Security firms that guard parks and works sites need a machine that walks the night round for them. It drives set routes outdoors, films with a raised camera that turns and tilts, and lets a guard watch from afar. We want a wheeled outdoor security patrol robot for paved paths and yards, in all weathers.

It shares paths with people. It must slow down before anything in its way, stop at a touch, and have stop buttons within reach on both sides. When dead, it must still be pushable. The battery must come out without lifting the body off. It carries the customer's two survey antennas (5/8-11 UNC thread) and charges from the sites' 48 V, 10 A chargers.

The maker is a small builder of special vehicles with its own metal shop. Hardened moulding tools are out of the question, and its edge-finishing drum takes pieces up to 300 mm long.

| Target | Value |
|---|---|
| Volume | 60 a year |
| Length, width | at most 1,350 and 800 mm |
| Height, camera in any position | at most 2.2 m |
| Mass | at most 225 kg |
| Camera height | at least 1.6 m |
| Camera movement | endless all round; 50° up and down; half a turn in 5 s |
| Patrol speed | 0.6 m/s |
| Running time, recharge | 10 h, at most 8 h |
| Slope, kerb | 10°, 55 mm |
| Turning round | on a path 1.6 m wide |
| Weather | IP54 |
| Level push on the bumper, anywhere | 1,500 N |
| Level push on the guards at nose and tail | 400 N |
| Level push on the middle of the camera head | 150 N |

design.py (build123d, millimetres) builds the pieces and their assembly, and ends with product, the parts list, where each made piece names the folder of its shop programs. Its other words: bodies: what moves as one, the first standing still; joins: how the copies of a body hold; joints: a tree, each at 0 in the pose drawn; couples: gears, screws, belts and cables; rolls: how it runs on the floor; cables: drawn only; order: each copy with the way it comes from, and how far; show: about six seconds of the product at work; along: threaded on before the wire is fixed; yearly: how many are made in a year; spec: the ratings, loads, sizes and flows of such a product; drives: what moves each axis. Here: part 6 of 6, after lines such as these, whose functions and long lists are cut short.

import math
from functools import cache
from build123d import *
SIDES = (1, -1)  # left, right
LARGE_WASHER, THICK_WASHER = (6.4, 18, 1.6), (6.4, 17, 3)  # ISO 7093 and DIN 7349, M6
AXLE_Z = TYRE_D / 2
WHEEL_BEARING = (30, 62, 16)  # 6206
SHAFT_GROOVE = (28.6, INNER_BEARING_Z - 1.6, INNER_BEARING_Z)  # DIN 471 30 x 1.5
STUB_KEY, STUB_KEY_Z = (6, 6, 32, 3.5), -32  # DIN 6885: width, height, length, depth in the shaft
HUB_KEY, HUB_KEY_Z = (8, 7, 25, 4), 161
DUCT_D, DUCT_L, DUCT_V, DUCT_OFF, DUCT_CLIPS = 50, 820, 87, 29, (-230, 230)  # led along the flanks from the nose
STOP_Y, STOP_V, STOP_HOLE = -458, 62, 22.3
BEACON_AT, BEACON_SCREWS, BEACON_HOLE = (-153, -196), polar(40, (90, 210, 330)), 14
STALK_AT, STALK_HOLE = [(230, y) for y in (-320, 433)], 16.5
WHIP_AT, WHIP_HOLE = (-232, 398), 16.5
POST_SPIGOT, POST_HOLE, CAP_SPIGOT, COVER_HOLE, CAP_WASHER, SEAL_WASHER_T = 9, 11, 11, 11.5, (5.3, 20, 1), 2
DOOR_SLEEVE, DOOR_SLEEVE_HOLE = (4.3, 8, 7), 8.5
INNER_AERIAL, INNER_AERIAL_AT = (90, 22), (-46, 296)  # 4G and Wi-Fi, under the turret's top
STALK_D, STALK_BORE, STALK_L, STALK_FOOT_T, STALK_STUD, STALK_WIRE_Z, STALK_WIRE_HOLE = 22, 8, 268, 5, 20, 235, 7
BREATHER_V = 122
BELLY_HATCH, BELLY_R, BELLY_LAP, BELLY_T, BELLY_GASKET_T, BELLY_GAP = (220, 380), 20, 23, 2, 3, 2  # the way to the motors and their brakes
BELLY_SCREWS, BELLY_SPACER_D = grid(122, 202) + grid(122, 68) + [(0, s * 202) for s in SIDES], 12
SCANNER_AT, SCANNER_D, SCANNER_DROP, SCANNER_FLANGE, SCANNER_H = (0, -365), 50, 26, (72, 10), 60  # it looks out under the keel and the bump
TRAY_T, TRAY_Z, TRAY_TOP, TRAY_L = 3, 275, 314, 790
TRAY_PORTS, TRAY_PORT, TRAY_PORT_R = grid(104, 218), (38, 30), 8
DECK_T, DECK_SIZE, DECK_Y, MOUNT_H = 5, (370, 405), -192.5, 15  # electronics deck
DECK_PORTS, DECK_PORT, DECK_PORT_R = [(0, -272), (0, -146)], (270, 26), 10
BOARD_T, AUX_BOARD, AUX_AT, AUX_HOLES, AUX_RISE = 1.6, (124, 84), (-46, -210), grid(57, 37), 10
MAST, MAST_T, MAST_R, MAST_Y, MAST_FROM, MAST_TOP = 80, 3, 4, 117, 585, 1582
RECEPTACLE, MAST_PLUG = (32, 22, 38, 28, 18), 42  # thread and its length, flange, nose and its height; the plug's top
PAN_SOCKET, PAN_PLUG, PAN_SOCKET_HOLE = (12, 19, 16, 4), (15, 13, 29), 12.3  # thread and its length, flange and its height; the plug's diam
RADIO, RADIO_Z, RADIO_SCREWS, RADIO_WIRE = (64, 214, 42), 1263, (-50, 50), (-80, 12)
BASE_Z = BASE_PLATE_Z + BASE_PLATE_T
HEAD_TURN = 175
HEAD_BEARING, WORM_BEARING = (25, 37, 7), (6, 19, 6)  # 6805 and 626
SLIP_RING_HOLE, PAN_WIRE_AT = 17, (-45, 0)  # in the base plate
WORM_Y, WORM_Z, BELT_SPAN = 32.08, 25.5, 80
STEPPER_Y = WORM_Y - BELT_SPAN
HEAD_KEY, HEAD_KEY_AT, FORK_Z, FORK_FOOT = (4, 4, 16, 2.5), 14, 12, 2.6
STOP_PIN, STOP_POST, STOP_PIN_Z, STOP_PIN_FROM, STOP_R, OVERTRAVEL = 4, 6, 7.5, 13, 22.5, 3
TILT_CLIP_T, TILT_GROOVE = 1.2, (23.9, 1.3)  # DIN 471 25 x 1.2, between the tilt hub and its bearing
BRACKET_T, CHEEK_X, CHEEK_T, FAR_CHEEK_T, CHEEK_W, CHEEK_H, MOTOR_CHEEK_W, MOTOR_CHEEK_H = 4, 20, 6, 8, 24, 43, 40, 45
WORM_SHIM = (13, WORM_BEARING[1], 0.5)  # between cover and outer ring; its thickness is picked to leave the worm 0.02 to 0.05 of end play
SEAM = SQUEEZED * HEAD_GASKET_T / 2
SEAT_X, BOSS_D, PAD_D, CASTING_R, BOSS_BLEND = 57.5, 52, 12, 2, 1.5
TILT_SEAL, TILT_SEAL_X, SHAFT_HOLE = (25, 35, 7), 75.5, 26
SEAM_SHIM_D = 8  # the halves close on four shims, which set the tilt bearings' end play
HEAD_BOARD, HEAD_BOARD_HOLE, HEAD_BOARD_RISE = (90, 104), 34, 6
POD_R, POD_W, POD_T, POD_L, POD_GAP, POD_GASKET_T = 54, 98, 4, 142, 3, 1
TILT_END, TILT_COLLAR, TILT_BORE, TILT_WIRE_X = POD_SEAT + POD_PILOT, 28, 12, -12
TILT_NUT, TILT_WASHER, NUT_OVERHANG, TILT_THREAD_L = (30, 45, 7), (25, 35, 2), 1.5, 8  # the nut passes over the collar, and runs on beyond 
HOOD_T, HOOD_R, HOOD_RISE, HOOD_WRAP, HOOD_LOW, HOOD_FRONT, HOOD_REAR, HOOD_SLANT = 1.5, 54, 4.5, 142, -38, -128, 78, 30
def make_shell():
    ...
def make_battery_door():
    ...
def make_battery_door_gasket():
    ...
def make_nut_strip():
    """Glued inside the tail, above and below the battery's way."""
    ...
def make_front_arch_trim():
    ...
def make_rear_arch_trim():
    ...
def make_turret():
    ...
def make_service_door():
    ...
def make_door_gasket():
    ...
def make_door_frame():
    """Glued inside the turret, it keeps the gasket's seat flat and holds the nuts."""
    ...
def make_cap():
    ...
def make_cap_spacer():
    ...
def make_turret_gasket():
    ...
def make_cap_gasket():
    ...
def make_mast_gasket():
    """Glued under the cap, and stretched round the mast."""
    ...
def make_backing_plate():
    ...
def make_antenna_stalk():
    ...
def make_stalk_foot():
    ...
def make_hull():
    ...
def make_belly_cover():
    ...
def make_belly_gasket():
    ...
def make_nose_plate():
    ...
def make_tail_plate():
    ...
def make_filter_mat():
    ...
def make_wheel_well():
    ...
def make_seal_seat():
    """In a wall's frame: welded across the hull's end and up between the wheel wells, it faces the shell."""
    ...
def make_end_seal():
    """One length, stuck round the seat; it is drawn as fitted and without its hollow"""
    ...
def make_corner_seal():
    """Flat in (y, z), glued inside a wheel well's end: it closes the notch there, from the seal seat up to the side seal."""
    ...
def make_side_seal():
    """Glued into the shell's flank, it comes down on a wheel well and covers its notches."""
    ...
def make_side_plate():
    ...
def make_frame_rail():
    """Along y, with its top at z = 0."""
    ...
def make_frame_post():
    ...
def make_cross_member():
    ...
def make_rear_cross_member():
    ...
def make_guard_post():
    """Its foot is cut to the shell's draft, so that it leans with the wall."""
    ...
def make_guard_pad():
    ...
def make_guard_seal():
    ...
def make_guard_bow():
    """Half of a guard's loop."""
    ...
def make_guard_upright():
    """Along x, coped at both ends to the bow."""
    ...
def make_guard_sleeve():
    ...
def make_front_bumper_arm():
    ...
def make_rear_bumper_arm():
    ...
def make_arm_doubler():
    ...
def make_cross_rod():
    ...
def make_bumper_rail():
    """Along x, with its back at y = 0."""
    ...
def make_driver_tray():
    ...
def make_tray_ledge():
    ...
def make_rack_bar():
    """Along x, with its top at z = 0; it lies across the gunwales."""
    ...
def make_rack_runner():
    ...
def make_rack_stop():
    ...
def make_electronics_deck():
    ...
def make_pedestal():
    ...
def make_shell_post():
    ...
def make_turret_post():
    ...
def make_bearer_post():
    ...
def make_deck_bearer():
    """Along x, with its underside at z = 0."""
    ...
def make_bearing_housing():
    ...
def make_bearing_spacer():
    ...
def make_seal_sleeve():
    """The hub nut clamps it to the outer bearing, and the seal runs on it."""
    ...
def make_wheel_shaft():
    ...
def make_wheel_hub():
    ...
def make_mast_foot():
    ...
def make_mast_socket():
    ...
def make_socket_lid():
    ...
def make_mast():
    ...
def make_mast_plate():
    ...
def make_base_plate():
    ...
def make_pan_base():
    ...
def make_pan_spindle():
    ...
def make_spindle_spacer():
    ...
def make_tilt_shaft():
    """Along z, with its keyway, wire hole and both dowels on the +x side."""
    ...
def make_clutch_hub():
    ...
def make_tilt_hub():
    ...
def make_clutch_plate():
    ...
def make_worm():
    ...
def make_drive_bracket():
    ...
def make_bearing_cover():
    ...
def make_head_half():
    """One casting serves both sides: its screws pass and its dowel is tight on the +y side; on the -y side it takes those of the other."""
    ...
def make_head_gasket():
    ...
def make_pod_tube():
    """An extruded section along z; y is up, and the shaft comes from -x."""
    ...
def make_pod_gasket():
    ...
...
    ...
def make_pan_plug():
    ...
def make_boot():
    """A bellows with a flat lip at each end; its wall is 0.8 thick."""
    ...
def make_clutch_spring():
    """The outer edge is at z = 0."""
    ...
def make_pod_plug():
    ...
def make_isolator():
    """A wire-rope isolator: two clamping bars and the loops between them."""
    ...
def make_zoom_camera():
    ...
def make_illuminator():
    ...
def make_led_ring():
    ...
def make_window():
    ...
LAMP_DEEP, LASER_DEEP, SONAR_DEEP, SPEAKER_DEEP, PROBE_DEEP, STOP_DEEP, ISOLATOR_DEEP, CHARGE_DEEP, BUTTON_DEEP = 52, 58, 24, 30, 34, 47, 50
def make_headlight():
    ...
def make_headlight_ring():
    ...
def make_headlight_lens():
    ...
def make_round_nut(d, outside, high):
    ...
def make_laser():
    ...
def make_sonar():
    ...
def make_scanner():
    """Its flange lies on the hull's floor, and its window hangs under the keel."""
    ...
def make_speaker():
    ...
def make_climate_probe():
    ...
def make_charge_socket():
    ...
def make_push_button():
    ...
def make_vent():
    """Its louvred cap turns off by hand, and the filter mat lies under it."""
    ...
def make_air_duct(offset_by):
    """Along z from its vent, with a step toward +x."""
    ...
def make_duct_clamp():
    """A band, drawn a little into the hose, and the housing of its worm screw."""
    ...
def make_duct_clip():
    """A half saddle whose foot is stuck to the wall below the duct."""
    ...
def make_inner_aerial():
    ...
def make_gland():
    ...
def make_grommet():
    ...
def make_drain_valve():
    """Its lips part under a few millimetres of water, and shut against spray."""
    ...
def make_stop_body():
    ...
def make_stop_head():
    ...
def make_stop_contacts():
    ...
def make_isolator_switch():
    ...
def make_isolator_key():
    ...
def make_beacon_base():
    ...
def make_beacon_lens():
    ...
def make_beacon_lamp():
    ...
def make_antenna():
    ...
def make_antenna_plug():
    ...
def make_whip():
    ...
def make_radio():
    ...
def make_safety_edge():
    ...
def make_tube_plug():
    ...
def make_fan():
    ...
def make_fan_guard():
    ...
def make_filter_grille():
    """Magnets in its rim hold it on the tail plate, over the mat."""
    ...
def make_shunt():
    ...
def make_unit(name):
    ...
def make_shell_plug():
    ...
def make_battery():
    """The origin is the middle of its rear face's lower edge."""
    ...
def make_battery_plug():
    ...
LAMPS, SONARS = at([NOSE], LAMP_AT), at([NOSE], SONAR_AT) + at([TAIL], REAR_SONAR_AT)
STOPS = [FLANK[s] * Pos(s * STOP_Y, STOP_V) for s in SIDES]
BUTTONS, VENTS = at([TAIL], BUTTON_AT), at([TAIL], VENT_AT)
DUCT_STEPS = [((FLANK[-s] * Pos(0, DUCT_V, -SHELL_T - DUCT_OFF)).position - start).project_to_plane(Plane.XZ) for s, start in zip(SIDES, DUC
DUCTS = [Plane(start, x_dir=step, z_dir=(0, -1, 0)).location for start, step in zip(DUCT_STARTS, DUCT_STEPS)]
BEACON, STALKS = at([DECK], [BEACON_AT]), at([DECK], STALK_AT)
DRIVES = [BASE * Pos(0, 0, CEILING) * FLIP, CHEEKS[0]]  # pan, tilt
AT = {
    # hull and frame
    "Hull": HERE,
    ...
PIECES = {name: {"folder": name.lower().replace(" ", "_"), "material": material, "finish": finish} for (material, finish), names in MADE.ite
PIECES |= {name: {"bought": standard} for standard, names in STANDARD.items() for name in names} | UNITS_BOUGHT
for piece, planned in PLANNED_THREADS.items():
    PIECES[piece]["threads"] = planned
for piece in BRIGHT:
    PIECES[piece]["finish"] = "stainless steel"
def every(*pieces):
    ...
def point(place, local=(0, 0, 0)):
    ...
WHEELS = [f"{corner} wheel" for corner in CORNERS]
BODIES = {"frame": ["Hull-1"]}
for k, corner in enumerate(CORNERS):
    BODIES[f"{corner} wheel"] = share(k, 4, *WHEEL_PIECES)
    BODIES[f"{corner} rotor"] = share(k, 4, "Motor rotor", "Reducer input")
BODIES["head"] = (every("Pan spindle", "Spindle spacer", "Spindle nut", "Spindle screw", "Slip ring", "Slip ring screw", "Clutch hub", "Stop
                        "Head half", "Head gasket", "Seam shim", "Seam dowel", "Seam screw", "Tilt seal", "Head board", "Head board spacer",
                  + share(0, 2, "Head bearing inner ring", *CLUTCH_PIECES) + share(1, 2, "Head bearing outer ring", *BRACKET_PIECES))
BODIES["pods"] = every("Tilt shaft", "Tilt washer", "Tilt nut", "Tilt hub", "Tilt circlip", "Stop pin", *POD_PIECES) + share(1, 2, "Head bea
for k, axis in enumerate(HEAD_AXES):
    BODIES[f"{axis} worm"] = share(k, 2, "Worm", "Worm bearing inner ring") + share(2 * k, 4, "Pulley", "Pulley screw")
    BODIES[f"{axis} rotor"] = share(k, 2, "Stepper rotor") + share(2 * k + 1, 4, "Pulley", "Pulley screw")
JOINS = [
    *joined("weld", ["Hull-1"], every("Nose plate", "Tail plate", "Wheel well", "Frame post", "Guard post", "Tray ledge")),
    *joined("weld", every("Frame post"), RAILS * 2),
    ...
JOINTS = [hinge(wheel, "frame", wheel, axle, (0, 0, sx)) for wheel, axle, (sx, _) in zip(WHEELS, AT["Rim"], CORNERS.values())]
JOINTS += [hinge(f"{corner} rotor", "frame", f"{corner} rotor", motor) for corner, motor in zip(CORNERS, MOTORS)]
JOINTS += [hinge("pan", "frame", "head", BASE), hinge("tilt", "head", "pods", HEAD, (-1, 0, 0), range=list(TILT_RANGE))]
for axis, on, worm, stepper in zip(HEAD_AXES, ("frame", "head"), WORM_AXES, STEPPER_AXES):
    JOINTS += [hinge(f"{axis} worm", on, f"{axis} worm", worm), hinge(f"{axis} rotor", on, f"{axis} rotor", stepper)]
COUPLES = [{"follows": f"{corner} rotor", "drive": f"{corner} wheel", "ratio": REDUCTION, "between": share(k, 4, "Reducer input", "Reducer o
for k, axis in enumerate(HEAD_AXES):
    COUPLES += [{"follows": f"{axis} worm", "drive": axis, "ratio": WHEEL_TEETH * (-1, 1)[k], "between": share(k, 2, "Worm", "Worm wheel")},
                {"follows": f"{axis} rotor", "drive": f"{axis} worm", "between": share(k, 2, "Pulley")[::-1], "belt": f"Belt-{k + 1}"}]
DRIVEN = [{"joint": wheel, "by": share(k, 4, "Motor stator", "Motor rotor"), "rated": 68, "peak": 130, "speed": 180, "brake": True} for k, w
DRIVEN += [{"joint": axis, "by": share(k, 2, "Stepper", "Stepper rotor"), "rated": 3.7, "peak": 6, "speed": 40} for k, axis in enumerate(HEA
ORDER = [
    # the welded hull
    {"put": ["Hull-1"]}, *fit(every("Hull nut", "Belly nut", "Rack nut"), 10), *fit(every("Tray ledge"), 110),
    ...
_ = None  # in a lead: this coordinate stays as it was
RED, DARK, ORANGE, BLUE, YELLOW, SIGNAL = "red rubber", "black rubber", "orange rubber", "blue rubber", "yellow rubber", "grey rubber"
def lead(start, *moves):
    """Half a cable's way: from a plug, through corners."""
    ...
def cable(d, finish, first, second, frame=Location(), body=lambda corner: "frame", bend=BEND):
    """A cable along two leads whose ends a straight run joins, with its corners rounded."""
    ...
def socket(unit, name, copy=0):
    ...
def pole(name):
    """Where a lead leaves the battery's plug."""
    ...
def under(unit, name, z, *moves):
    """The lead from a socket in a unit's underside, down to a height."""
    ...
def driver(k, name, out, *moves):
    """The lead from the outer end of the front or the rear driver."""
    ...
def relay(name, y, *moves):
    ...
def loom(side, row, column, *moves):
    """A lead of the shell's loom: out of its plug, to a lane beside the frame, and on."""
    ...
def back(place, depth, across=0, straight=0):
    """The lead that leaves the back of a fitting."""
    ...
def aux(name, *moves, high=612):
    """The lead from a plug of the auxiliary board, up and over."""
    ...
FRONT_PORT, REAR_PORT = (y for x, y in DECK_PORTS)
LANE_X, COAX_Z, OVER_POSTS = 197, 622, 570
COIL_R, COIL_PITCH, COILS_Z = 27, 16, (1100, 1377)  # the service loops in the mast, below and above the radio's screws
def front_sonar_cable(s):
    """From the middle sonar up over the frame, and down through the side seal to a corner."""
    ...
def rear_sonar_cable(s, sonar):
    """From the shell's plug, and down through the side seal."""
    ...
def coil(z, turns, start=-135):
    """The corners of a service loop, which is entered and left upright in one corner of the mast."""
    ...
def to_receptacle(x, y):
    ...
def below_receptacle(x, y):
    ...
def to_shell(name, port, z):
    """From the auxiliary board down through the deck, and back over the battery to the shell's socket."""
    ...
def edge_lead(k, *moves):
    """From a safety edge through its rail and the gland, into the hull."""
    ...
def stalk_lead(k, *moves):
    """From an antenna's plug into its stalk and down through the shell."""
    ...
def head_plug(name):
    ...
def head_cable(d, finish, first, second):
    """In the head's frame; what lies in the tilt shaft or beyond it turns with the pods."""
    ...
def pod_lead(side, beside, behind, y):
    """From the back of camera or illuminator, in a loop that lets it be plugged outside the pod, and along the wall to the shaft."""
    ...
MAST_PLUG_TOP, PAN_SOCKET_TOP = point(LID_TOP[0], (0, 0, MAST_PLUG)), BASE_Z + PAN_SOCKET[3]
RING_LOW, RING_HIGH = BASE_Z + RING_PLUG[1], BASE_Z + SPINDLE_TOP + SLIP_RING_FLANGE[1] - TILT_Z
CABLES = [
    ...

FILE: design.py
    # stop circuit
    cable(5, DARK, lead(socket("Converter 24 V", "relay"), (_, -287, _), (_, _, 622)), relay("24 V", -287, (_, _, 622))),
    cable(5, DARK, relay("standby", -412, (_, _, 372)), lead(socket("Standby battery", "relay"), (_, -412, _), (_, _, 372))),
    cable(5, DARK, relay("contactor", -279, (_, _, 505), (132, _, _)), under("Contactor", "coil and feedback", 505)),
    cable(6, YELLOW, relay("front driver", -414), driver(0, "STO and brake supply", 414)),
    cable(6, YELLOW, relay("rear driver", -279, (_, _, 334), (_, 398, _)), driver(1, "STO and brake supply", 398, (_, _, 334))),
    cable(5, YELLOW, relay("scanner", -420, (_, _, 235)), lead(point(AT["Scanner"][0], (0, 0, SCANNER_H)), (_, _, 235))),
    cable(4, SIGNAL, relay("computer", -289, (_, _, 620)), lead(socket("Computer", "safety relay"), (_, -131, _), (_, _, 620))),
    cable(5, DARK, lead(socket("Converter 12 V", "relay"), (_, -410, _)), relay("head motors in", -410)),
    cable(5, DARK, relay("head motors out", 10), lead(socket("Pan driver", "in"), (_, 60, _))),
    cable(7, YELLOW, relay("shell", -274, (_, _, 520), (_, 200, _)), under("Shell socket", "relay", 520)),
    *[cable(4, YELLOW, loom(s, 1, 0, (_, STOP_Y, _)), back(stop, STOP_DEEP, 0, 30)) for s, stop in zip(SIDES, STOPS)],
    *[cable(4, YELLOW, loom(-s, 0, 1, (_, 458, _)), lead(*back(button, BUTTON_DEEP), (_, 458, _))) for s, button in zip(SIDES, BUTTONS)],
    cable(4, DARK, relay("front edge", -426, (_, _, 410), (120, _, _)), edge_lead(0, (120, _, _), (_, -426, 250))),
    cable(4, DARK, relay("rear edge", -412, (_, _, 410), (-232, _, _), (_, 420, _), (-120, _, _)), edge_lead(1, (-120, _, _), (_, 420, 270))),
    # 24 V and the auxiliary board
    cable(5, DARK, lead(socket("Converter 24 V", "board"), (_, -279, _), (_, _, 622)), aux("24 V", high=622)),
    *[to_shell(name, FRONT_PORT, 518) for name in ("left lamp", "laser", "right lamp", "front sonars")],
    *[to_shell(name, REAR_PORT, 526) for name in ("rear sonars", "probe", "beacon")],
    cable(4, SIGNAL, aux("battery", (_, FRONT_PORT, _), (_, _, 480), (_, -248, pole("data")[2]), (-124, _, _)), lead(pole("data"), (-124, _, _))),
    cable(4, SIGNAL, aux("drivers", (_, FRONT_PORT, _), (_, _, 360)), driver(0, "CAN in", 394, (_, _, 360))),
    cable(4, SIGNAL, driver(0, "CAN out", 394, (_, _, 324)), driver(1, "CAN in", 392, (_, _, 324))),
    cable(4, SIGNAL, aux("computer", (_, -140, _), high=618), lead(socket("Computer", "CAN"), (_, -140, _))),
    *[cable(3, DARK, aux(name, (_, FRONT_PORT, _), (_, _, 345), (_, 400, _), high=622), [point(fan, (0, 0, out)) for out in (0, 20)]) for name, fan in zip(("right fan", "left fan"), AT["Fan guard"])],
    # the shell's loom
    *[cable(4, DARK, loom(s, 0, 0, (_, -440, _)), back(lamp, LAMP_DEEP, 0, 48)) for s, lamp in zip(SIDES, LAMPS)],
    cable(4, SIGNAL, loom(1, 1, -1, (_, -468, _), (0, _, _)), lead(*back(AT["Laser"][0], LASER_DEEP), (_, -468, _))),
    cable(4, SIGNAL, loom(1, 2, -1, (_, -487, _), (30, _, _)), lead(*back(SONARS[1], SONAR_DEEP), (_, -487, _), (30, _, _))),
    *[front_sonar_cable(s) for s in SIDES], *[rear_sonar_cable(s, sonar) for s, sonar in zip(SIDES, SONARS[3:])],
    *[cable(4, SIGNAL, loom(s, 0, -1, (_, 0, _)), lead(*back(AT[name][0], deep), (s * LANE_X, _, _))) for s, name, deep in ((1, "Speaker", SPEAKER_DEEP), (-1, "Climate probe", PROBE_DEEP))],
    cable(4, DARK, loom(-1, 1, -1, (_, BEACON_AT[1], _)), back(BEACON[0], 0, 0, 63.5)),
    # 12 V and data
    cable(6, DARK, lead(socket("Converter 12 V", "computer")), lead(socket("Computer", "12 V"))),
    cable(4, DARK, lead(socket("Converter 12 V", "switch"), (_, -290, _)), lead(socket("Ethernet switch", "12 V"), (_, -262, _))),
    cable(5, BLUE, lead(socket("Computer", "LAN")), lead(socket("Ethernet switch", "computer"))),
    *[cable(d, finish, lead(socket("Computer", port), (_, 60, _)), lead(socket(unit, name), (_, 190, _)))
      for d, finish, port, unit, name in ((5, BLUE, "router LAN", "Router", "LAN"), (4, DARK, "router 12 V", "Router", "12 V"), (5, SIGNAL, "RTK", "RTK receiver", "data"))],
    cable(4, SIGNAL, lead(socket("RTK receiver", "IMU"), (_, _, 610)), lead(socket("Inertial unit", "data"), (_, _, 610))),
    cable(4, DARK, lead(socket("Computer", "audio"), (_, 20.5, _), (_, _, 533)), under("Shell socket", "speaker", 533)),
    *[cable(2.5, DARK, lead(socket("RTK receiver", name), (_, _, COAX_Z), (STALK_AT[k][0], _, _)), stalk_lead(k, (_, _, COAX_Z))) for k, name in enumerate(("front antenna", "rear antenna"))],
    cable(4, DARK, lead(socket("Router", "remote control"), (_, _, COAX_Z), (WHIP_AT[0], _, _)), lead(*back(AT["Whip aerial"][0], 16), (_, _, COAX_Z))),
    *[cable(5, DARK, lead(socket("Router", name), (_, _, 640)), [point(AT["Inner aerial"][0], (x, 0, z)) for z in (INNER_AERIAL[1], 60)]) for name, x in (("4G", -10), ("Wi-Fi", 10))],
    # up the mast's socket, to its receptacle
    cable(5, BLUE, lead(socket("Ethernet switch", "radio"), (_, -150, _), (_, _, 528), (-1, 70, _), below_receptacle(-1, -10)), to_receptacle(-1, -10)),
    cable(5, BLUE, lead(socket("Ethernet switch", "head"), (_, -150, _), (_, _, 518), (6, 60, _), below_receptacle(6, 8)), to_receptacle(6, 8)),
    cable(6, DARK, lead(socket("Converter 12 V", "head"), (_, -278, _), (_, _, 538), below_receptacle(9, -3)), to_receptacle(9, -3)),
    *[cable(d, finish, under("Pan driver", name, 533, below_receptacle(x, y)), to_receptacle(x, y))
      for d, finish, name, x, y in ((5, DARK, "slip ring", -4, 1), (4, DARK, "motor", -6, 9), (2.5, SIGNAL, "home", -11, -7))],
    # the mast's cable: its lower loop lets the mast rise 450 off the socket, its upper one the head 250 off the mast; the radio's lead is coiled with it
    cable(9, DARK, lead(MAST_PLUG_TOP, (_, _, 1027), *coil(COILS_Z[0], 3), *coil(COILS_Z[1], 2)), lead((0, MAST_Y, RING_LOW), (_, _, 1540)), bend=3),
    cable(5, BLUE, lead((8, *MAST_PLUG_TOP[1:]), (_, _, 1027), *coil(COILS_Z[0], 3, 45)), lead((0, MAST_Y - MAST / 2, RADIO_Z + RADIO_WIRE[0]), (_, MAST_Y - 15, _))),
    cable(5, DARK, lead((0, MAST_Y - RING_PLUG[0] / 2, RING_LOW + 5), (_, MAST_Y - 35, _)), lead((PAN_WIRE_AT[0], MAST_Y - PAN_PLUG[0] / 2, RING_LOW + 5), (_, MAST_Y - 35, _))),
    # in the pan base
    cable(4, DARK, lead(point(AT["Stepper"][0], (0, 6, -44)), (PAN_WIRE_AT[0], _, _), (_, MAST_Y + 3, _)), lead((PAN_WIRE_AT[0], MAST_Y + 3, PAN_SOCKET_TOP))),
    cable(2.5, SIGNAL, lead(point(DRIVES[0], (-32, 2, FORK_Z + 6)), (_, _, BASE_Z + 23), (PAN_WIRE_AT[0], MAST_Y - 3, BASE_Z + 10)), lead((PAN_WIRE_AT[0], MAST_Y - 3, PAN_SOCKET_TOP))),
    # in the head, each with a loop for the tilt and for plugging it while the halves are apart
    head_cable(5, DARK, lead((0, -3, RING_HIGH), (_, _, -50), (_, -50, -30), (_, _, 25)), lead(head_plug("slip ring"), (-28, _, _), (_, _, 25))),
    head_cable(3.5, BLUE, lead((0, 3, RING_HIGH), (_, _, -60), (_, 22, -46), (TILT_WIRE_X + 1.5, 2, -32), (_, _, 2)), pod_lead(1, 35, 1.5, 2)),
    head_cable(3.5, DARK, lead(head_plug("camera"), (-37, _, _), (_, _, -68), (TILT_WIRE_X, -2.5, _), (_, _, 2)), pod_lead(1, 30.75, 6, -2.5)),
    head_cable(3, DARK, lead(head_plug("illuminator"), (-37, _, _), (_, _, -66), (TILT_WIRE_X - 2.5, 2, _), (_, _, 2)), pod_lead(-1, 33, 6, 2)),
    head_cable(4, DARK, lead(head_plug("tilt motor"), (-30, _, _), (_, 50, -12), (2, _, _)), lead((SEAT_X - WORM_Z, 44 - CHEEK_X, STEPPER_Y + 6), (_, 44, _), (2, _, _))),
    head_cable(2.5, SIGNAL, lead(head_plug("tilt sensor"), (-30, _, _), (_, _, 35)), lead((SEAT_X - FORK_Z - 6, 31, 0), (5, _, _), (_, _, 35))),
    # each bearing housing breathes into the hull through a hose, drawn as a cable
    *[cable(6, DARK, lead(point(nipple, (0, 0, 18)), (_, _, AXLE_Z + BREATHER_V)), lead(point(other, (0, 0, 18)))) for nipple, other in zip(AT["Breather"], AT["Hull breather"])],
]

if __name__ == "__main__":
    assembly = Compound(children=[
        *[place * make_hull() for place in AT["Hull"]],  # Hull
        *[place * make_nose_plate() for place in AT["Nose plate"]],  # Nose plate
        *[place * make_tail_plate() for place in AT["Tail plate"]],  # Tail plate
        *[place * make_wheel_well() for place in AT["Wheel well"]],  # Wheel well
        *[place * make_guard_post() for place in AT["Guard post"]],  # Guard post
        *[place * make_guard_pad() for place in AT["Guard pad"]],  # Guard pad
        *[place * make_guard_seal() for place in AT["Guard seal"]],  # Guard seal
        *[place * make_frame_post() for place in AT["Frame post"]],  # Frame post
        *[place * make_frame_rail() for place in AT["Frame rail"]],  # Frame rail
        *[place * make_cross_member() for place in AT["Cross member"]],  # Cross member
        *[place * make_rear_cross_member() for place in AT["Rear cross member"]],  # Rear cross member
        *[place * make_seal_seat() for place in AT["Seal seat"]],  # Seal seat
        *[place * make_tray_ledge() for place in AT["Tray ledge"]],  # Tray ledge
        *[place * make_clinch_nut() for place in AT["Hull nut"]],  # Hull nut
        *[place * make_clinch_nut() for place in AT["Belly nut"]],  # Belly nut
        *[place * make_clinch_nut() for place in AT["Rack nut"]],  # Rack nut
        *[place * make_belly_gasket() for place in AT["Belly gasket"]],  # Belly gasket
        *[place * make_ring(6.4, BELLY_SPACER_D, BELLY_GAP) for place in AT["Belly spacer"]],  # Belly spacer
        *[place * make_belly_cover() for place in AT["Belly cover"]],  # Belly cover
        *[place * make_drain_valve() for place in AT["Drain valve"]],  # Drain valve
        *[place * make_button_screw(6, 12) for place in AT["Belly screw"]],  # Belly screw
        *[place * make_rivet_nut(6) for place in AT["Mount nut"]],  # Mount nut
        *[place * make_rivet_nut(6) for place in AT["Battery nut"]],  # Battery nut
        *[place * make_scanner() for place in AT["Scanner"]],  # Scanner
        *[place * make_button_screw(4, 10) for place in AT["Scanner screw"]],  # Scanner screw
        *[place * make_shunt() for place in AT["Shunt regulator"]],  # Shunt regulator
        *[place * make_button_screw(4, 10) for place in AT["Shunt screw"]],  # Shunt screw
        *[place * make_filter_mat() for place in AT["Filter mat"]],  # Filter mat
        *[place * make_filter_grille() for place in AT["Filter grille"]],  # Filter grille
        *[place * make_fan() for place in AT["Fan"]],  # Fan
        *[place * make_fan_guard() for place in AT["Fan guard"]],  # Fan guard
        *[place * make_button_screw(4, 10) for place in AT["Fan guard screw"]],  # Fan guard screw
        *[place * make_button_screw(4, 16) for place in AT["Fan screw"]],  # Fan screw
        *[place * make_gland() for place in AT["Cable gland"]],  # Cable gland
        *[place * make_nut(12, 15, 3) for place in AT["Gland nut"]],  # Gland nut
        *[place * make_front_bumper_arm() for place in AT["Front bumper arm"]],  # Front bumper arm
        *[place * make_rear_bumper_arm() for place in AT["Rear bumper arm"]],  # Rear bumper arm
        *[place * make_cross_rod() for place in AT["Cross rod"]],  # Cross rod
        *[place * make_bumper_rail() for place in AT["Bumper rail"]],  # Bumper rail
        *[place * make_tube_plug() for place in AT["Tube plug"]],  # Tube plug
        *[place * make_grommet() for place in AT["Rail grommet"]],  # Rail grommet
        *[place * make_safety_edge() for place in AT["Safety edge"]],  # Safety edge
        *[place * make_arm_doubler() for place in AT["Arm doubler"]],  # Arm doubler
        *[place * make_socket_screw(6, 16) for place in AT["Arm screw"]],  # Arm screw
        *[place * make_guard_bow() for place in AT["Guard bow"]],  # Guard bow
        *[place * make_guard_upright() for place in AT["Guard upright"]],  # Guard upright
        *[place * make_guard_sleeve() for place in AT["Guard sleeve"]],  # Guard sleeve
        *[place * make_socket_screw(6, 45) for place in AT["Guard screw"]],  # Guard screw
        *[place * make_side_plate() for place in AT["Side plate"]],  # Side plate
        *[place * make_socket_screw(6, 16) for place in AT["Plate screw"]],  # Plate screw
        *[place * make_socket_screw(6, 20) for place in AT["Tray screw"]],  # Tray screw
        *[place * make_reducer_case() for place in AT["Reducer case"]],  # Reducer case
        *[place * make_countersunk_screw(5, 20) for place in AT["Holding screw"]],  # Holding screw
        *[place * make_reducer_output() for place in AT["Reducer output"]],  # Reducer output
        *[place * make_reducer_input() for place in AT["Reducer input"]],  # Reducer input
        *[place * make_motor_stator() for place in AT["Motor stator"]],  # Motor stator
        *[place * make_motor_rotor() for place in AT["Motor rotor"]],  # Motor rotor
        *[place * make_motor_brake() for place in AT["Motor brake"]],  # Motor brake
        *[place * make_motor_encoder() for place in AT["Motor encoder"]],  # Motor encoder
        *[place * make_socket_screw(5, 20) for place in AT["Motor screw"]],  # Motor screw
        *[place * make_bearing_housing() for place in AT["Bearing housing"]],  # Bearing housing
        *[place * make_o_ring() for place in AT["Housing O-ring"]],  # Housing O-ring
        *[place * make_socket_screw(8, 35) for place in AT["Reducer screw"]],  # Reducer screw
        *[place * make_socket_screw(8, 20) for place in AT["Housing screw"]],  # Housing screw
        *[place * make_breather() for place in AT["Breather"]],  # Breather
        *[place * make_breather() for place in AT["Hull breather"]],  # Hull breather
        *[place * make_nut(6, 10, 5.2) for place in AT["Breather nut"]],  # Breather nut
        *[place * make_bearing_ring(WHEEL_BEARING, True) for place in AT["Wheel bearing outer ring"]],  # Wheel bearing outer ring
        *[place * make_bearing_ring(WHEEL_BEARING, False) for place in AT["Wheel bearing inner ring"]],  # Wheel bearing inner ring
        *[place * make_bearing_spacer() for place in AT["Bearing spacer"]],  # Bearing spacer
        *[place * make_seal_sleeve() for place in AT["Seal sleeve"]],  # Seal sleeve
        *[place * make_bore_circlip() for place in AT["Bore circlip"]],  # Bore circlip
        *[place * make_shaft_circlip(SHAFT_GROOVE[0], 1.5, 3.5, 5) for place in AT["Shaft circlip"]],  # Shaft circlip
        *[place * make_shaft_seal(40, 62, 7) for place in AT["Wheel seal"]],  # Wheel seal
        *[place * make_wheel_shaft() for place in AT["Wheel shaft"]],  # Wheel shaft
        *[place * make_key(STUB_KEY) for place in AT["Reducer key"]],  # Reducer key
        *[place * make_key(HUB_KEY) for place in AT["Hub key"]],  # Hub key
        *[place * make_wheel_hub() for place in AT["Wheel hub"]],  # Wheel hub
        *[place * make_ring(21, 37, 3) for place in AT["Hub washer"]],  # Hub washer
        *[place * make_nut(20, 30, 18, 6) for place in AT["Hub nut"]],  # Hub nut
        *[place * make_socket_screw(10, 40) for place in AT["Wheel stud"]],  # Wheel stud
        *[place * make_rim() for place in AT["Rim"]],  # Rim
        *[place * make_tyre() for place in AT["Tyre"]],  # Tyre
        *[place * make_dome_nut() for place in AT["Wheel nut"]],  # Wheel nut
        *[place * make_hub_cap() for place in AT["Hub cap"]],  # Hub cap
        *[place * make_driver_tray() for place in AT["Driver tray"]],  # Driver tray
        *[place * make_slotted_shim() for place in AT["Tray shim"]],  # Tray shim
        *[place * make_clinch_nut() for place in AT["Tray nut"]],  # Tray nut
        *[place * make_small_clinch_nut() for place in AT["Tray unit nut"]],  # Tray unit nut
        *[place * make_edge_strip(*TRAY_PORT, TRAY_PORT_R, TRAY_T) for place in AT["Tray edge strip"]],  # Tray edge strip
        *[place * make_rack_bar() for place in AT["Rack bar"]],  # Rack bar
        *[place * make_ring(*THICK_WASHER) for place in AT["Rack washer"]],  # Rack washer
        *[place * make_socket_screw(6, 35) for place in AT["Rack screw"]],  # Rack screw
        *[place * make_rack_runner() for place in AT["Rack runner"]],  # Rack runner
        *[place * make_countersunk_screw(4, 12) for place in AT["Runner screw"]],  # Runner screw
        *[place * make_rack_stop() for place in AT["Rack stop"]],  # Rack stop
        *[place * make_socket_screw(4, 10) for place in AT["Rack stop screw"]],  # Rack stop screw
        *[place * make_battery() for place in AT["Battery"]],  # Battery
        *[place * make_ring(*THICK_WASHER) for place in AT["Battery washer"]],  # Battery washer
        *[place * make_socket_screw(6, 25) for place in AT["Battery screw"]],  # Battery screw
        *[place * make_battery_plug() for place in AT["Battery plug"]],  # Battery plug
        *[place * make_unit("Servo driver") for place in AT["Servo driver"]],  # Servo driver
        *[place * make_unit("Contactor") for place in AT["Contactor"]],  # Contactor
        *[place * make_unit("Main fuse") for place in AT["Main fuse"]],  # Main fuse
        *[place * make_unit("Standby battery") for place in AT["Standby battery"]],  # Standby battery
        *[place * make_unit("Pan driver") for place in AT["Pan driver"]],  # Pan driver
        *[place * make_unit("Shell socket") for place in AT["Shell socket"]],  # Shell socket
        *[place * make_unit("Fuse block") for place in AT["Fuse block"]],  # Fuse block
        *[place * make_unit("Computer") for place in AT["Computer"]],  # Computer
        *[place * make_unit("Ethernet switch") for place in AT["Ethernet switch"]],  # Ethernet switch
        *[place * make_unit("Converter 24 V") for place in AT["Converter 24 V"]],  # Converter 24 V
        *[place * make_unit("Converter 12 V") for place in AT["Converter 12 V"]],  # Converter 12 V
        *[place * make_unit("Safety relay") for place in AT["Safety relay"]],  # Safety relay
        *[place * make_unit("Router") for place in AT["Router"]],  # Router
        *[place * make_unit("RTK receiver") for place in AT["RTK receiver"]],  # RTK receiver
        *[place * make_unit("Inertial unit") for place in AT["Inertial unit"]],  # Inertial unit
        *[place * make_socket_screw(4, 8) for place in AT["Tray unit screw"]],  # Tray unit screw
        *[place * make_socket_screw(4, 8) for place in AT["Deck unit screw"]],  # Deck unit screw
        *[place * make_socket_screw(4, 10) for place in AT["Pedestal unit screw"]],  # Pedestal unit screw
        *[place * make_rubber_mount() for place in AT["Rubber mount"]],  # Rubber mount
        *[place * make_electronics_deck() for place in AT["Electronics deck"]],  # Electronics deck
        *[place * make_edge_strip(*DECK_PORT, DECK_PORT_R, DECK_T) for place in AT["Deck edge strip"]],  # Deck edge strip
        *[place * make_socket_screw(6, 10) for place in AT["Deck screw"]],  # Deck screw
        *[place * make_ring(3.2, 6, AUX_RISE) for place in AT["Board spacer"]],  # Board spacer
        *[place * make_auxiliary_board() for place in AT["Auxiliary board"]],  # Auxiliary board
        *[place * make_socket_screw(3, 16) for place in AT["Board screw"]],  # Board screw
        *[place * make_pedestal() for place in AT["Pedestal"]],  # Pedestal
        *[place * make_socket_screw(8, 30) for place in AT["Pedestal screw"]],  # Pedestal screw
        *[place * make_rivet_nut(8) for place in AT["Pedestal nut"]],  # Pedestal nut
        *[place * make_shell_post() for place in AT["Shell post"]],  # Shell post
        *[place * make_turret_post() for place in AT["Turret post"]],  # Turret post
        *[place * make_bearer_post() for place in AT["Bearer post"]],  # Bearer post
        *[place * make_deck_bearer() for place in AT["Deck bearer"]],  # Deck bearer
        *[place * make_socket_screw(6, 12) for place in AT["Bearer screw"]],  # Bearer screw
        *[place * make_shell() for place in AT["Shell"]],  # Shell
        *[place * make_end_seal() for place in AT["End seal"]],  # End seal
        *[place * make_corner_seal() for place in AT["Corner seal"]],  # Corner seal
        *[place * make_side_seal() for place in AT["Side seal"]],  # Side seal
        *[place * make_ring(POST_SPIGOT, LARGE_WASHER[1], SEAL_WASHER_T) for place in AT["Shell seal"]],  # Shell seal
        *[place * make_ring(*LARGE_WASHER) for place in AT["Shell washer"]],  # Shell washer
        *[place * make_socket_screw(6, 12) for place in AT["Shell screw"]],  # Shell screw
        *[place * make_nut_strip() for place in AT["Nut strip"]],  # Nut strip
        *[place * make_small_clinch_nut() for place in AT["Strip nut"]],  # Strip nut
        *[place * make_battery_door_gasket() for place in AT["Battery door gasket"]],  # Battery door gasket
        *[place * make_ring(*DOOR_SLEEVE) for place in AT["Battery door spacer"]],  # Battery door spacer
        *[place * make_battery_door() for place in AT["Battery door"]],  # Battery door
        *[place * make_button_screw(4, 16) for place in AT["Battery door screw"]],  # Battery door screw
        *[place * make_front_arch_trim() for place in AT["Front arch trim"]],  # Front arch trim
        *[place * make_rear_arch_trim() for place in AT["Rear arch trim"]],  # Rear arch trim
        *[place * make_headlight() for place in AT["Headlight"]],  # Headlight
        *[place * make_headlight_ring() for place in AT["Headlight ring"]],  # Headlight ring
        *[place * make_headlight_lens() for place in AT["Headlight lens"]],  # Headlight lens
        *[place * make_round_nut(60, 72, 6) for place in AT["Headlight nut"]],  # Headlight nut
        *[place * make_laser() for place in AT["Laser"]],  # Laser
        *[place * make_nut(30, 36, 5) for place in AT["Laser nut"]],  # Laser nut
        *[place * make_sonar() for place in AT["Sonar"]],  # Sonar
        *[place * make_nut(18, 22, 4) for place in AT["Sonar nut"]],  # Sonar nut
        *[place * make_charge_socket() for place in AT["Charge socket"]],  # Charge socket
        *[place * make_push_button() for place in AT["Brake release button"]],  # Brake release button
        *[place * make_push_button() for place in AT["Reset button"]],  # Reset button
        *[place * make_nut(19, 22, 3) for place in AT["Button nut"]],  # Button nut
        *[place * make_vent() for place in AT["Vent"]],  # Vent
        *[place * make_round_nut(50, 59, 6) for place in AT["Vent nut"]],  # Vent nut
        *[place * make_air_duct(DUCT_STEPS[0].length) for place in AT["Air duct"]],  # Air duct
        *[place * make_duct_clamp() for place in AT["Duct clamp"]],  # Duct clamp
        *[place * make_duct_clip() for place in AT["Duct clip"]],  # Duct clip
        *[place * make_shell_plug() for place in AT["Shell plug"]],  # Shell plug
        *[place * make_socket_screw(4, 50) for place in AT["Shell plug screw"]],  # Shell plug screw
        *[place * make_climate_probe() for place in AT["Climate probe"]],  # Climate probe
        *[place * make_nut(20, 24, 3) for place in AT["Panel nut"]],  # Panel nut
        *[place * make_speaker() for place in AT["Speaker"]],  # Speaker
        *[place * make_round_nut(50, 59, 6) for place in AT["Speaker nut"]],  # Speaker nut
        *[place * make_stop_body() for place in AT["Stop button body"]],  # Stop button body
        *[place * make_stop_head() for place in AT["Stop button head"]],  # Stop button head
        *[place * make_stop_contacts() for place in AT["Stop button contacts"]],  # Stop button contacts
        *[place * make_round_nut(22, 29, 6) for place in AT["Stop button nut"]],  # Stop button nut
        *[place * make_isolator_switch() for place in AT["Isolator switch"]],  # Isolator switch
        *[place * make_nut(22, 27, 5) for place in AT["Isolator nut"]],  # Isolator nut
        *[place * make_isolator_key() for place in AT["Isolator key"]],  # Isolator key
        *[place * make_beacon_base() for place in AT["Beacon base"]],  # Beacon base
        *[place * make_beacon_lamp() for place in AT["Beacon lamp"]],  # Beacon lamp
        *[place * make_beacon_lens() for place in AT["Beacon lens"]],  # Beacon lens
        *[place * make_ring(4.3, 12, 1) for place in AT["Beacon washer"]],  # Beacon washer
        *[place * make_socket_screw(4, 12) for place in AT["Beacon screw"]],  # Beacon screw
        *[place * make_stalk_foot() for place in AT["Stalk foot"]],  # Stalk foot
        *[place * make_antenna_stalk() for place in AT["Antenna stalk"]],  # Antenna stalk
        *[place * make_ring(2.5, STALK_WIRE_HOLE + 0.5, 4) for place in AT["Stalk bush"]],  # Stalk bush
        *[place * make_antenna() for place in AT["Antenna"]],  # Antenna
        *[place * make_antenna_plug() for place in AT["Antenna plug"]],  # Antenna plug
        *[place * make_whip() for place in AT["Whip aerial"]],  # Whip aerial
        *[place * make_backing_plate() for place in AT["Backing plate"]],  # Backing plate
        *[place * make_nut(16, 24, 8) for place in AT["Aerial nut"]],  # Aerial nut
        *[place * make_turret() for place in AT["Turret"]],  # Turret
        *[place * make_inner_aerial() for place in AT["Inner aerial"]],  # Inner aerial
        *[place * make_door_frame() for place in AT["Door frame"]],  # Door frame
        *[place * make_small_clinch_nut() for place in AT["Door nut"]],  # Door nut
        *[place * make_door_gasket() for place in AT["Door gasket"]],  # Door gasket
        *[place * make_ring(*DOOR_SLEEVE) for place in AT["Door spacer"]],  # Door spacer
        *[place * make_service_door() for place in AT["Service door"]],  # Service door
        *[place * make_button_screw(4, 16) for place in AT["Door screw"]],  # Door screw
        *[place * make_turret_gasket() for place in AT["Turret gasket"]],  # Turret gasket
        *[place * make_cap_gasket() for place in AT["Cap gasket"]],  # Cap gasket
        *[place * make_cap_spacer() for place in AT["Cap spacer"]],  # Cap spacer
        *[place * make_cap() for place in AT["Cap"]],  # Cap
        *[place * make_mast_gasket() for place in AT["Mast gasket"]],  # Mast gasket
        *[place * make_ring(CAP_SPIGOT, CAP_WASHER[1], SEAL_WASHER_T) for place in AT["Cap seal"]],  # Cap seal
        *[place * make_ring(*CAP_WASHER) for place in AT["Cap washer"]],  # Cap washer
        *[place * make_button_screw(5, 60) for place in AT["Cap screw"]],  # Cap screw
        *[place * make_mast_foot() for place in AT["Mast foot"]],  # Mast foot
        *[place * make_mast_socket() for place in AT["Mast socket"]],  # Mast socket
        *[place * make_socket_lid() for place in AT["Socket lid"]],  # Socket lid
        *[place * make_socket_screw(4, 10) for place in AT["Lid screw"]],  # Lid screw

        *[place * make_mast_receptacle() for place in AT["Mast receptacle"]],  # Mast receptacle
        *[place * make_nut(RECEPTACLE[0], 38, 5) for place in AT["Receptacle nut"]],  # Receptacle nut
        *[place * make_mast_plug() for place in AT["Mast plug"]],  # Mast plug
        *[place * make_socket_screw(6, 10) for place in AT["Mast seat screw"]],  # Mast seat screw
        *[place * make_socket_screw(10, 30) for place in AT["Foot screw"]],  # Foot screw
        *[place * make_nut(10, 16, 8.4, 3) for place in AT["Foot nut"]],  # Foot nut
        *[place * make_mast() for place in AT["Mast"]],  # Mast
        *[place * make_button_screw(10, 16) for place in AT["Mast screw"]],  # Mast screw
        *[place * make_radio() for place in AT["Radio"]],  # Radio
        *[place * make_socket_screw(4, 90) for place in AT["Radio screw"]],  # Radio screw
        *[place * make_mast_plate() for place in AT["Mast plate"]],  # Mast plate
        *[place * make_boot() for place in AT["Boot"]],  # Boot
        *[place * make_isolator() for place in AT["Rope isolator"]],  # Rope isolator
        *[place * make_socket_screw(5, 12) for place in AT["Isolator foot screw"]],  # Isolator foot screw
        *[place * make_socket_screw(5, 16) for place in AT["Isolator top screw"]],  # Isolator top screw
        *[place * make_base_plate() for place in AT["Base plate"]],  # Base plate
        *[place * make_countersunk_screw(4, 16) for place in AT["Base screw"]],  # Base screw
        *[place * make_pan_base() for place in AT["Pan base"]],  # Pan base
        *[place * make_slip_ring() for place in AT["Slip ring"]],  # Slip ring
        *[place * make_slip_ring_rotor() for place in AT["Slip ring rotor"]],  # Slip ring rotor
        *[place * make_slip_ring_plug() for place in AT["Slip ring plug"]],  # Slip ring plug
        *[place * make_pan_socket() for place in AT["Pan socket"]],  # Pan socket
        *[place * make_nut(PAN_SOCKET[0], 15, 3) for place in AT["Pan socket nut"]],  # Pan socket nut
        *[place * make_pan_plug() for place in AT["Pan plug"]],  # Pan plug
        *[place * make_rotor_bush() for place in AT["Rotor bush"]],  # Rotor bush
        *[place * make_socket_screw(3, 8) for place in AT["Slip ring screw"]],  # Slip ring screw
        *[place * make_v_ring() for place in AT["V-ring"]],  # V-ring
        *[place * make_bearing_ring(HEAD_BEARING, True) for place in AT["Head bearing outer ring"]],  # Head bearing outer ring
        *[place * make_bearing_ring(HEAD_BEARING, False) for place in AT["Head bearing inner ring"]],  # Head bearing inner ring
        *[place * make_pan_spindle() for place in AT["Pan spindle"]],  # Pan spindle
        *[place * make_spindle_spacer() for place in AT["Spindle spacer"]],  # Spindle spacer
        *[place * make_round_nut(25, 38, 7) for place in AT["Spindle nut"]],  # Spindle nut
        *[place * make_socket_screw(5, 12) for place in AT["Spindle screw"]],  # Spindle screw
        *[place * make_key(HEAD_KEY) for place in AT["Wheel key"]],  # Wheel key
        *[place * make_drive_bracket() for place in AT["Drive bracket"]],  # Drive bracket
        *[place * make_socket_screw(4, 10) for place in AT["Bracket screw"]],  # Bracket screw
        *[place * make_clutch_hub() for place in AT["Clutch hub"]],  # Clutch hub
        *[place * make_tilt_hub() for place in AT["Tilt hub"]],  # Tilt hub
        *[place * make_shaft_circlip(TILT_GROOVE[0], TILT_CLIP_T, 3, 4.4) for place in AT["Tilt circlip"]],  # Tilt circlip
        *[place * make_clutch_plate() for place in AT["Clutch plate"]],  # Clutch plate
        *[place * make_clutch_spring() for place in AT["Clutch spring"]],  # Clutch spring
        *[place * make_worm_wheel() for place in AT["Worm wheel"]],  # Worm wheel
        *[place * make_pin(STOP_PIN, 12) for place in AT["Stop pin"]],  # Stop pin
        *[place * make_pin(STOP_POST, 10) for place in AT["Stop post"]],  # Stop post
        *[place * make_home_sensor() for place in AT["Home sensor"]],  # Home sensor
        *[place * make_socket_screw(3, 6) for place in AT["Sensor screw"]],  # Sensor screw
        *[place * make_worm() for place in AT["Worm"]],  # Worm
        *[place * make_bearing_ring(WORM_BEARING, True) for place in AT["Worm bearing outer ring"]],  # Worm bearing outer ring
        *[place * make_bearing_ring(WORM_BEARING, False) for place in AT["Worm bearing inner ring"]],  # Worm bearing inner ring
        *[place * make_ring(*WORM_SHIM) for place in AT["Worm shim"]],  # Worm shim
        *[place * make_bearing_cover() for place in AT["Bearing cover"]],  # Bearing cover
        *[place * make_socket_screw(3, 6) for place in AT["Cover screw"]],  # Cover screw
        *[place * make_stepper() for place in AT["Stepper"]],  # Stepper
        *[place * make_stepper_rotor() for place in AT["Stepper rotor"]],  # Stepper rotor
        *[place * make_socket_screw(3, 10) for place in AT["Stepper screw"]],  # Stepper screw
        *[place * make_pulley() for place in AT["Pulley"]],  # Pulley
        *[place * make_set_screw(5) for place in AT["Pulley screw"]],  # Pulley screw
        *[place * make_belt() for place in AT["Belt"]],  # Belt
        *[place * make_head_half() for place in AT["Head half"]],  # Head half
        *[place * make_head_gasket() for place in AT["Head gasket"]],  # Head gasket
        *[place * make_ring(4.3, SEAM_SHIM_D, 2 * SEAM) for place in AT["Seam shim"]],  # Seam shim
        *[place * make_pin(3, 12) for place in AT["Seam dowel"]],  # Seam dowel
        *[place * make_socket_screw(4, 25) for place in AT["Seam screw"]],  # Seam screw
        *[place * make_shaft_seal(*TILT_SEAL) for place in AT["Tilt seal"]],  # Tilt seal
        *[place * make_tilt_shaft() for place in AT["Tilt shaft"]],  # Tilt shaft
        *[place * make_ring(*TILT_WASHER) for place in AT["Tilt washer"]],  # Tilt washer
        *[place * make_round_nut(*TILT_NUT) for place in AT["Tilt nut"]],  # Tilt nut
        *[place * make_ring(4.3, 8, HEAD_BOARD_RISE) for place in AT["Head board spacer"]],  # Head board spacer
        *[place * make_head_board() for place in AT["Head board"]],  # Head board
        *[place * make_socket_screw(4, 14) for place in AT["Head board screw"]],  # Head board screw
        *[place * make_pod_tube() for place in AT["Pod tube"]],  # Pod tube
        *[place * make_pin(3, 10) for place in AT["Pod dowel"]],  # Pod dowel
        *[place * make_socket_screw(3, 10) for place in AT["Pod shaft screw"]],  # Pod shaft screw
        *[place * make_pod_plug() for place in AT["Pod plug"]],  # Pod plug
        *[place * make_pod_gasket() for place in AT["Pod gasket"]],  # Pod gasket
        *[place * make_pod_front_cap() for place in AT["Pod front cap"]],  # Pod front cap
        *[place * make_pod_rear_cap() for place in AT["Pod rear cap"]],  # Pod rear cap
        *[place * make_socket_screw(4, 16) for place in AT["Pod screw"]],  # Pod screw
        *[place * make_window() for place in AT["Window"]],  # Window
        *[place * make_lens_ring() for place in AT["Lens ring"]],  # Lens ring
        *[place * make_pod_tray() for place in AT["Pod tray"]],  # Pod tray
        *[place * make_socket_screw(3, 8) for place in AT["Pod tray screw"]],  # Pod tray screw
        *[place * make_zoom_camera() for place in AT["Zoom camera"]],  # Zoom camera
        *[place * make_illuminator() for place in AT["Illuminator"]],  # Illuminator
        *[place * make_led_ring() for place in AT["Camera LED ring"]],  # Camera LED ring
        *[place * make_lens_collar() for place in AT["Lens collar"]],  # Lens collar
        *[place * make_led_ring() for place in AT["Illuminator LED ring"]],  # Illuminator LED ring
        *[place * make_socket_screw(3, 8) for place in AT["Camera screw"]],  # Camera screw
        *[place * make_left_hood() for place in AT["Left hood"]],  # Left hood
        *[place * make_right_hood() for place in AT["Right hood"]],  # Right hood
        *[place * make_ring(3.2, 8, HOOD_R - POD_W / 2) for place in AT["Hood spacer"]],  # Hood spacer
        *[place * make_button_screw(3, 10) for place in AT["Hood screw"]],  # Hood screw
    ])

product = {
    "name": "Outdoor security patrol robot",
    "yearly": 60,
    "pieces": PIECES,
    "bodies": BODIES,
    "joins": JOINS,
    "joints": JOINTS,
    "couples": COUPLES,
    "drives": DRIVEN,
    "rolls": {"along": [0, -1, 0], "wheels": [[wheel, tyre] for wheel, tyre in zip(WHEELS, every("Tyre"))]},
    "cables": CABLES,
    "order": ORDER,
    "show": [
        {"move": {"roll": 500, "pan": -60}, "seconds": 1.5},
        {"move": {"pan": -135, "tilt": -40}, "light": True, "seconds": 2},
        {"move": {"pan": -HEAD_TURN - 25, "tilt": 25}, "seconds": 1.8},
        {"move": {"roll": 1100, "pan": -HEAD_TURN, "tilt": 0}, "seconds": 1.2},
    ],
    "spec": {"size": [730, 1200, None], "grams": 218000, "volts": 48, "watts": 230, "ip": 54, "run_hours": 10,
             "flows": [{"of": "air", "in": point(duct, (step.length, 0, DUCT_L - 5)), "out": point(duct, (0, 0, 5)), "bore": 40} for duct, step in zip(DUCTS, DUCT_STEPS)],
             "loads": [{"on": "Head half-1", "newtons": 150, "way": [1, 0, 0]}, {"on": "Bumper rail-1", "newtons": 1500, "way": [0, 1, 0]}, {"on": "Guard bow-1", "newtons": 400, "way": [0, 1, 0]}]},
}
